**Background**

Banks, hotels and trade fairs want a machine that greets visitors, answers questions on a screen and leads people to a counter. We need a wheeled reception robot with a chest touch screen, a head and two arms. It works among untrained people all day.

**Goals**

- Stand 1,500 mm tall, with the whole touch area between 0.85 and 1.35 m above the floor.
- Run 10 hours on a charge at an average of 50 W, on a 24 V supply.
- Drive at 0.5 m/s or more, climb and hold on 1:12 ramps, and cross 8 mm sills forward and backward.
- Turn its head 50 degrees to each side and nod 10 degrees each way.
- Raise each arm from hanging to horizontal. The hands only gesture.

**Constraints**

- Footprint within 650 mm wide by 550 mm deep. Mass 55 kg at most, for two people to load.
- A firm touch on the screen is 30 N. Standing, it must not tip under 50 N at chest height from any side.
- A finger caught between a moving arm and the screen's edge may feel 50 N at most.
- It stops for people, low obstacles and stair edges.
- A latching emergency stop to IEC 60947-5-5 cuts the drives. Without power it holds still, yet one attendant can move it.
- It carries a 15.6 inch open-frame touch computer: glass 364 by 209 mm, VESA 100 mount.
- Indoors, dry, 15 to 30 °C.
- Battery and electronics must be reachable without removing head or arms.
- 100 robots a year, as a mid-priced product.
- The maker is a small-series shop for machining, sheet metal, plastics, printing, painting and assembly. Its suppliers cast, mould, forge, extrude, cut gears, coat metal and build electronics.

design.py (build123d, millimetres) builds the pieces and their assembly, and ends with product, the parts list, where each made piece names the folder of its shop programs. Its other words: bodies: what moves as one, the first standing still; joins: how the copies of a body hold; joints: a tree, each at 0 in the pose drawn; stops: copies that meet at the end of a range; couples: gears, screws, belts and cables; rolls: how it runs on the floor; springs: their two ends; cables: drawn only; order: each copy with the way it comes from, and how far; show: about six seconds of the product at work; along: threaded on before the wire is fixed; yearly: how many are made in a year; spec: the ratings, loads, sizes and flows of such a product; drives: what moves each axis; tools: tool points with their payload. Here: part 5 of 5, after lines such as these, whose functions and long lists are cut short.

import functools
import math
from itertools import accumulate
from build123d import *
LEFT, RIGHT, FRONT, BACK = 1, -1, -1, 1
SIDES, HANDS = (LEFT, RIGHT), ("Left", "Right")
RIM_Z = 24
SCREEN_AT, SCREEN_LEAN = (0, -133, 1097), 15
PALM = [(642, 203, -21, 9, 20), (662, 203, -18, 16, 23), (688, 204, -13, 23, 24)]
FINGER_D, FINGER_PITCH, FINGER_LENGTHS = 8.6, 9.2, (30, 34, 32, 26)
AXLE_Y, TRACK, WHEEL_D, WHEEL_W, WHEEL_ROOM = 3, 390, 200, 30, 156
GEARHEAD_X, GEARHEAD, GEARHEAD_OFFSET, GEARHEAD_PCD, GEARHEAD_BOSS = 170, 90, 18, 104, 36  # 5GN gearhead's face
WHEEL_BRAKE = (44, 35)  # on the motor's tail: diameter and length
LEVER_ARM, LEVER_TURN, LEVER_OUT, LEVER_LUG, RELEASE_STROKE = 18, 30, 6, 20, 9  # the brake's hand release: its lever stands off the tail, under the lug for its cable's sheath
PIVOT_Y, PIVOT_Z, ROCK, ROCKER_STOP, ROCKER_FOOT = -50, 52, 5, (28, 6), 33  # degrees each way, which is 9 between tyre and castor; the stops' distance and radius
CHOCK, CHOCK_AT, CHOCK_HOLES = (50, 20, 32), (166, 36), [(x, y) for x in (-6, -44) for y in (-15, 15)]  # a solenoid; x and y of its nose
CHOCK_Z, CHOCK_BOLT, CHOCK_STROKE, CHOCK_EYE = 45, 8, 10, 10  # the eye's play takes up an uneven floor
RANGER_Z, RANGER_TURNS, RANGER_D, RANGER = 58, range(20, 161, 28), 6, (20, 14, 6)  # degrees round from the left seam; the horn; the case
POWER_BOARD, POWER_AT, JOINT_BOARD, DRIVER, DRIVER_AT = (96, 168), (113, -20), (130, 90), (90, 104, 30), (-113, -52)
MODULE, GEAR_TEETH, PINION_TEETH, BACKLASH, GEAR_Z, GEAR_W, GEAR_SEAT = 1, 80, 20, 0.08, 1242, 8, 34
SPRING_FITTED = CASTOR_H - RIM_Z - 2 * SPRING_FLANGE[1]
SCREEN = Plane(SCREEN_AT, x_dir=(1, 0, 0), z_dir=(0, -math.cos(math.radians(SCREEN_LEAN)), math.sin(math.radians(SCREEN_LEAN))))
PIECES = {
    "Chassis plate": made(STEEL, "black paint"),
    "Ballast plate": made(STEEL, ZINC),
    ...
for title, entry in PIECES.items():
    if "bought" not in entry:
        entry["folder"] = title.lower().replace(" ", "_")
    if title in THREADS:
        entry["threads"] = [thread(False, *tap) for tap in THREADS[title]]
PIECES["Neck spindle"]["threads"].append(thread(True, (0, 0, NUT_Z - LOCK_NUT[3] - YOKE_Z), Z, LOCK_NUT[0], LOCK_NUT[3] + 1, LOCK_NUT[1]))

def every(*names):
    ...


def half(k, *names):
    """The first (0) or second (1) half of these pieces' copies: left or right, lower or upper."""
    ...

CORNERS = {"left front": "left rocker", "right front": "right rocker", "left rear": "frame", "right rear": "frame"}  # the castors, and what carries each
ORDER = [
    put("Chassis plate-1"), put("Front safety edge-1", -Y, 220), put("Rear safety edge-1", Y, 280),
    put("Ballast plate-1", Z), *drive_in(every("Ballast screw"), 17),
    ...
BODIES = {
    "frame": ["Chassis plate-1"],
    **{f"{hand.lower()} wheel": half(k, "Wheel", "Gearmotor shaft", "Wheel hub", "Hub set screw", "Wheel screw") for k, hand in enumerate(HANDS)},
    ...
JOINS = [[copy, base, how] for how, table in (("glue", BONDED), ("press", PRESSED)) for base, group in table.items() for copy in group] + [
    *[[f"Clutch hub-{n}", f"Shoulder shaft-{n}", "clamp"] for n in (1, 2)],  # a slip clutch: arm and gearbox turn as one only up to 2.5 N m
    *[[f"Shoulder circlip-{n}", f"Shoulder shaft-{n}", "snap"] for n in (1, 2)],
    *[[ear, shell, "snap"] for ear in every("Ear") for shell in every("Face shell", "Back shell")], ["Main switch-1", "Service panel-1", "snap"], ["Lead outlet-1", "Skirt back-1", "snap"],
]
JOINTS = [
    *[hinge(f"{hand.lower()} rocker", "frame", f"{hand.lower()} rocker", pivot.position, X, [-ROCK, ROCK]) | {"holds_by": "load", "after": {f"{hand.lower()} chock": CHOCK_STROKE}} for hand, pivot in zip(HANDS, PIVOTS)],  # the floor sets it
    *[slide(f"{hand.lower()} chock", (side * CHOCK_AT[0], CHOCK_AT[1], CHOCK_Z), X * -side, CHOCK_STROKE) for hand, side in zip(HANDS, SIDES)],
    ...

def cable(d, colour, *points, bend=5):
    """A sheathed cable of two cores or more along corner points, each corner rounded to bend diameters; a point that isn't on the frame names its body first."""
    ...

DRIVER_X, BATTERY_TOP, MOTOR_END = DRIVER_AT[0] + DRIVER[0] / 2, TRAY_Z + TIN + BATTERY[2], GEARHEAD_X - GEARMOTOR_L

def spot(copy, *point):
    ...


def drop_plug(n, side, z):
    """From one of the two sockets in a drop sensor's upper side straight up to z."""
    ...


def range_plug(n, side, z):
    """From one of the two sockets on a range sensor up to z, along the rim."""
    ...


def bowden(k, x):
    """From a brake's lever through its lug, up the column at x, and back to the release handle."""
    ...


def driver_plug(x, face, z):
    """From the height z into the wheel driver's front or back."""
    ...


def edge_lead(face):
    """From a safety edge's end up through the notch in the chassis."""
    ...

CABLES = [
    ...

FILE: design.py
    cable(3, "grey", *drop_plug(5, RIGHT, 198), (DRIVER_X - DRIVER[0], -80, 198)),  # 40 front drop sensors
    cable(3, "grey", *drop_plug(6, LEFT, 70), (-222, 170, 105), (-140, 140, 198), *driver_plug(-130, BACK, 198)[1:]),  # 41 rear drop sensors
    cable(3, "black", *edge_lead(FRONT), (-256, -50, 68), (-206, -104, 68), (-160, -122, 90), *driver_plug(-120, FRONT, 125)),  # 42 front safety edge
    cable(3, "black", *edge_lead(BACK), (-238, 130, 100), (-160, 125, 170), (-142, 100, 198), *driver_plug(-142, BACK, 198)[1:]),  # 43 rear safety edge
    *[cable(3, "grey", *range_plug(n, LEFT, 84), *range_plug(n + 1, RIGHT, 84)[::-1]) for n in range(1, len(RANGER_TURNS))],  # 44 to 48 from range sensor to range sensor
    cable(3, "grey", *range_plug(len(RANGER_TURNS), LEFT, 110), (-225, 105, 198), (-165, 80, 198), *driver_plug(-152, BACK, 198)[1:]),  # 49 range sensors
    *[cable(3, "red", spot(f"Chock-{n}", -CHOCK[0], 0, CHOCK_Z - RIM_Z), (side * 90, CHOCK_AT[1], CHOCK_Z), (side * 42, AXLE_Y, CHOCK_Z), (f"{hand.lower()} rocker", side * 42, AXLE_Y, (WHEEL_D - WHEEL_BRAKE[0]) / 2 + GEARHEAD_OFFSET))
      for n, hand, side in zip((1, 2), HANDS, SIDES)],  # 50, 51 chocks, from the brakes' terminals
    bowden(0, 22), bowden(1, -33),  # 52, 53 hand release
]

product = {
    "name": "Reception robot with chest screen",
    "yearly": 100,
    "pieces": PIECES,
    "bodies": BODIES,
    "joins": JOINS,
    "joints": JOINTS,
    "stops": [
        *[{"joint": f"{hand.lower()} rocker", "at": way * ROCK, "between": [f"Motor bracket-{k + 1}", "Chassis plate-1"]} for k, hand in enumerate(HANDS) for way in (1, -1)],
        *[{"joint": f"{hand.lower()} chock", "at": end, "between": half(k, "Chock bolt", "Chock")} for k, hand in enumerate(HANDS) for end in (0, CHOCK_STROKE)],
        *[{"joint": "release", "at": end, "between": every("Release handle", "Release bush")} for end in (0, RELEASE_STROKE)],
    ],
    "couples": [
        {"follows": "yaw rotor", "drive": "head yaw", "ratio": -GEAR_TEETH / PINION_TEETH, "between": ["Yaw pinion-1", "Yaw gear-1"]},
        *[{"follows": f"{hand.lower()} brake lever", "drive": "release", "ratio": LEVER_TURN / RELEASE_STROKE, "cable": True} for hand in HANDS],
    ],
    "springs": [{"copy": copy, "from": ["frame", list(spot(copy, 0, 0, 0))], "to": [f"{hand.lower()} rocker", list(spot(copy, 0, 0, SPRING_FITTED))]} for copy, hand in zip(every("Rocker spring"), HANDS)],
    "rolls": {"along": [0, -1, 0], "wheels": [["left wheel", "Wheel-1"], ["right wheel", "Wheel-2"], *[[f"{corner} roller", copy] for corner, copy in zip(CORNERS, every("Castor wheel", "Rear castor wheel"))]]},
    "drives": [
        *[{"joint": f"{hand.lower()} wheel", "by": half(k, "Gearmotor", "Gearmotor shaft"), "rated": 7, "peak": 9.5, "speed": 360, "brake": True} for k, hand in enumerate(HANDS)],  # 0.63 m/s, ramped at 1.2 m/s2
        *[{"joint": f"{hand.lower()} shoulder", "by": half(k, "Shoulder motor", "Shoulder motor shaft"), "rated": 2.2, "peak": 2.5, "speed": 45, "brake": True} for k, hand in enumerate(HANDS)],  # what the clutch passes
        {"joint": "head yaw", "by": ["Yaw motor-1", "Yaw rotor-1"], "rated": 1, "peak": 1.3, "speed": 60},
        {"joint": "head pitch", "by": ["Servo-1", "Servo horn-1"], "rated": 2, "peak": 4.4, "speed": 40},
    ],
    "tools": [{"on": f"{hand} fingers-1", "at": [side * PALM[0][1], PALM[0][2], PALM[0][0] - max(FINGER_LENGTHS)], "payload_kg": 0} for hand, side in zip(HANDS, SIDES)],  # the hands only gesture
    "cables": CABLES,
    "order": ORDER,
    "show": [
        {"move": {"left chock": CHOCK_STROKE, "right chock": CHOCK_STROKE}, "seconds": 0.1},
        {"move": {"roll": 400, "left shoulder": -15, "right shoulder": 15}, "seconds": 1.2},
        {"move": {"head yaw": -35, "right shoulder": 80, "left shoulder": 0, "left chock": 0, "right chock": 0}, "seconds": 1.5},
        {"move": {"head pitch": 14, "right shoulder": 58}, "seconds": 0.5},
        {"move": {"head pitch": -6, "right shoulder": 80}, "seconds": 0.5},
        {"move": {"head yaw": 50, "head pitch": 0, "right shoulder": 0, "left shoulder": 65, "left chock": CHOCK_STROKE, "right chock": CHOCK_STROKE}, "seconds": 1.8},
        {"move": {"roll": 800, "head yaw": 0, "left shoulder": 0}, "seconds": 1.5},
    ],
    "spec": {
        "grams": 52000,
        "size": [None, None, 1500], "volts": 24, "watts": 50, "run_hours": 10, "mates": [["Screen-1", "VESA 100"]],
        "loads": [{"on": "Screen-1", "newtons": 30, "way": list(-SCREEN.z_dir), "at": list(SCREEN_AT)}],  # a visitor's firm touch
    },
}
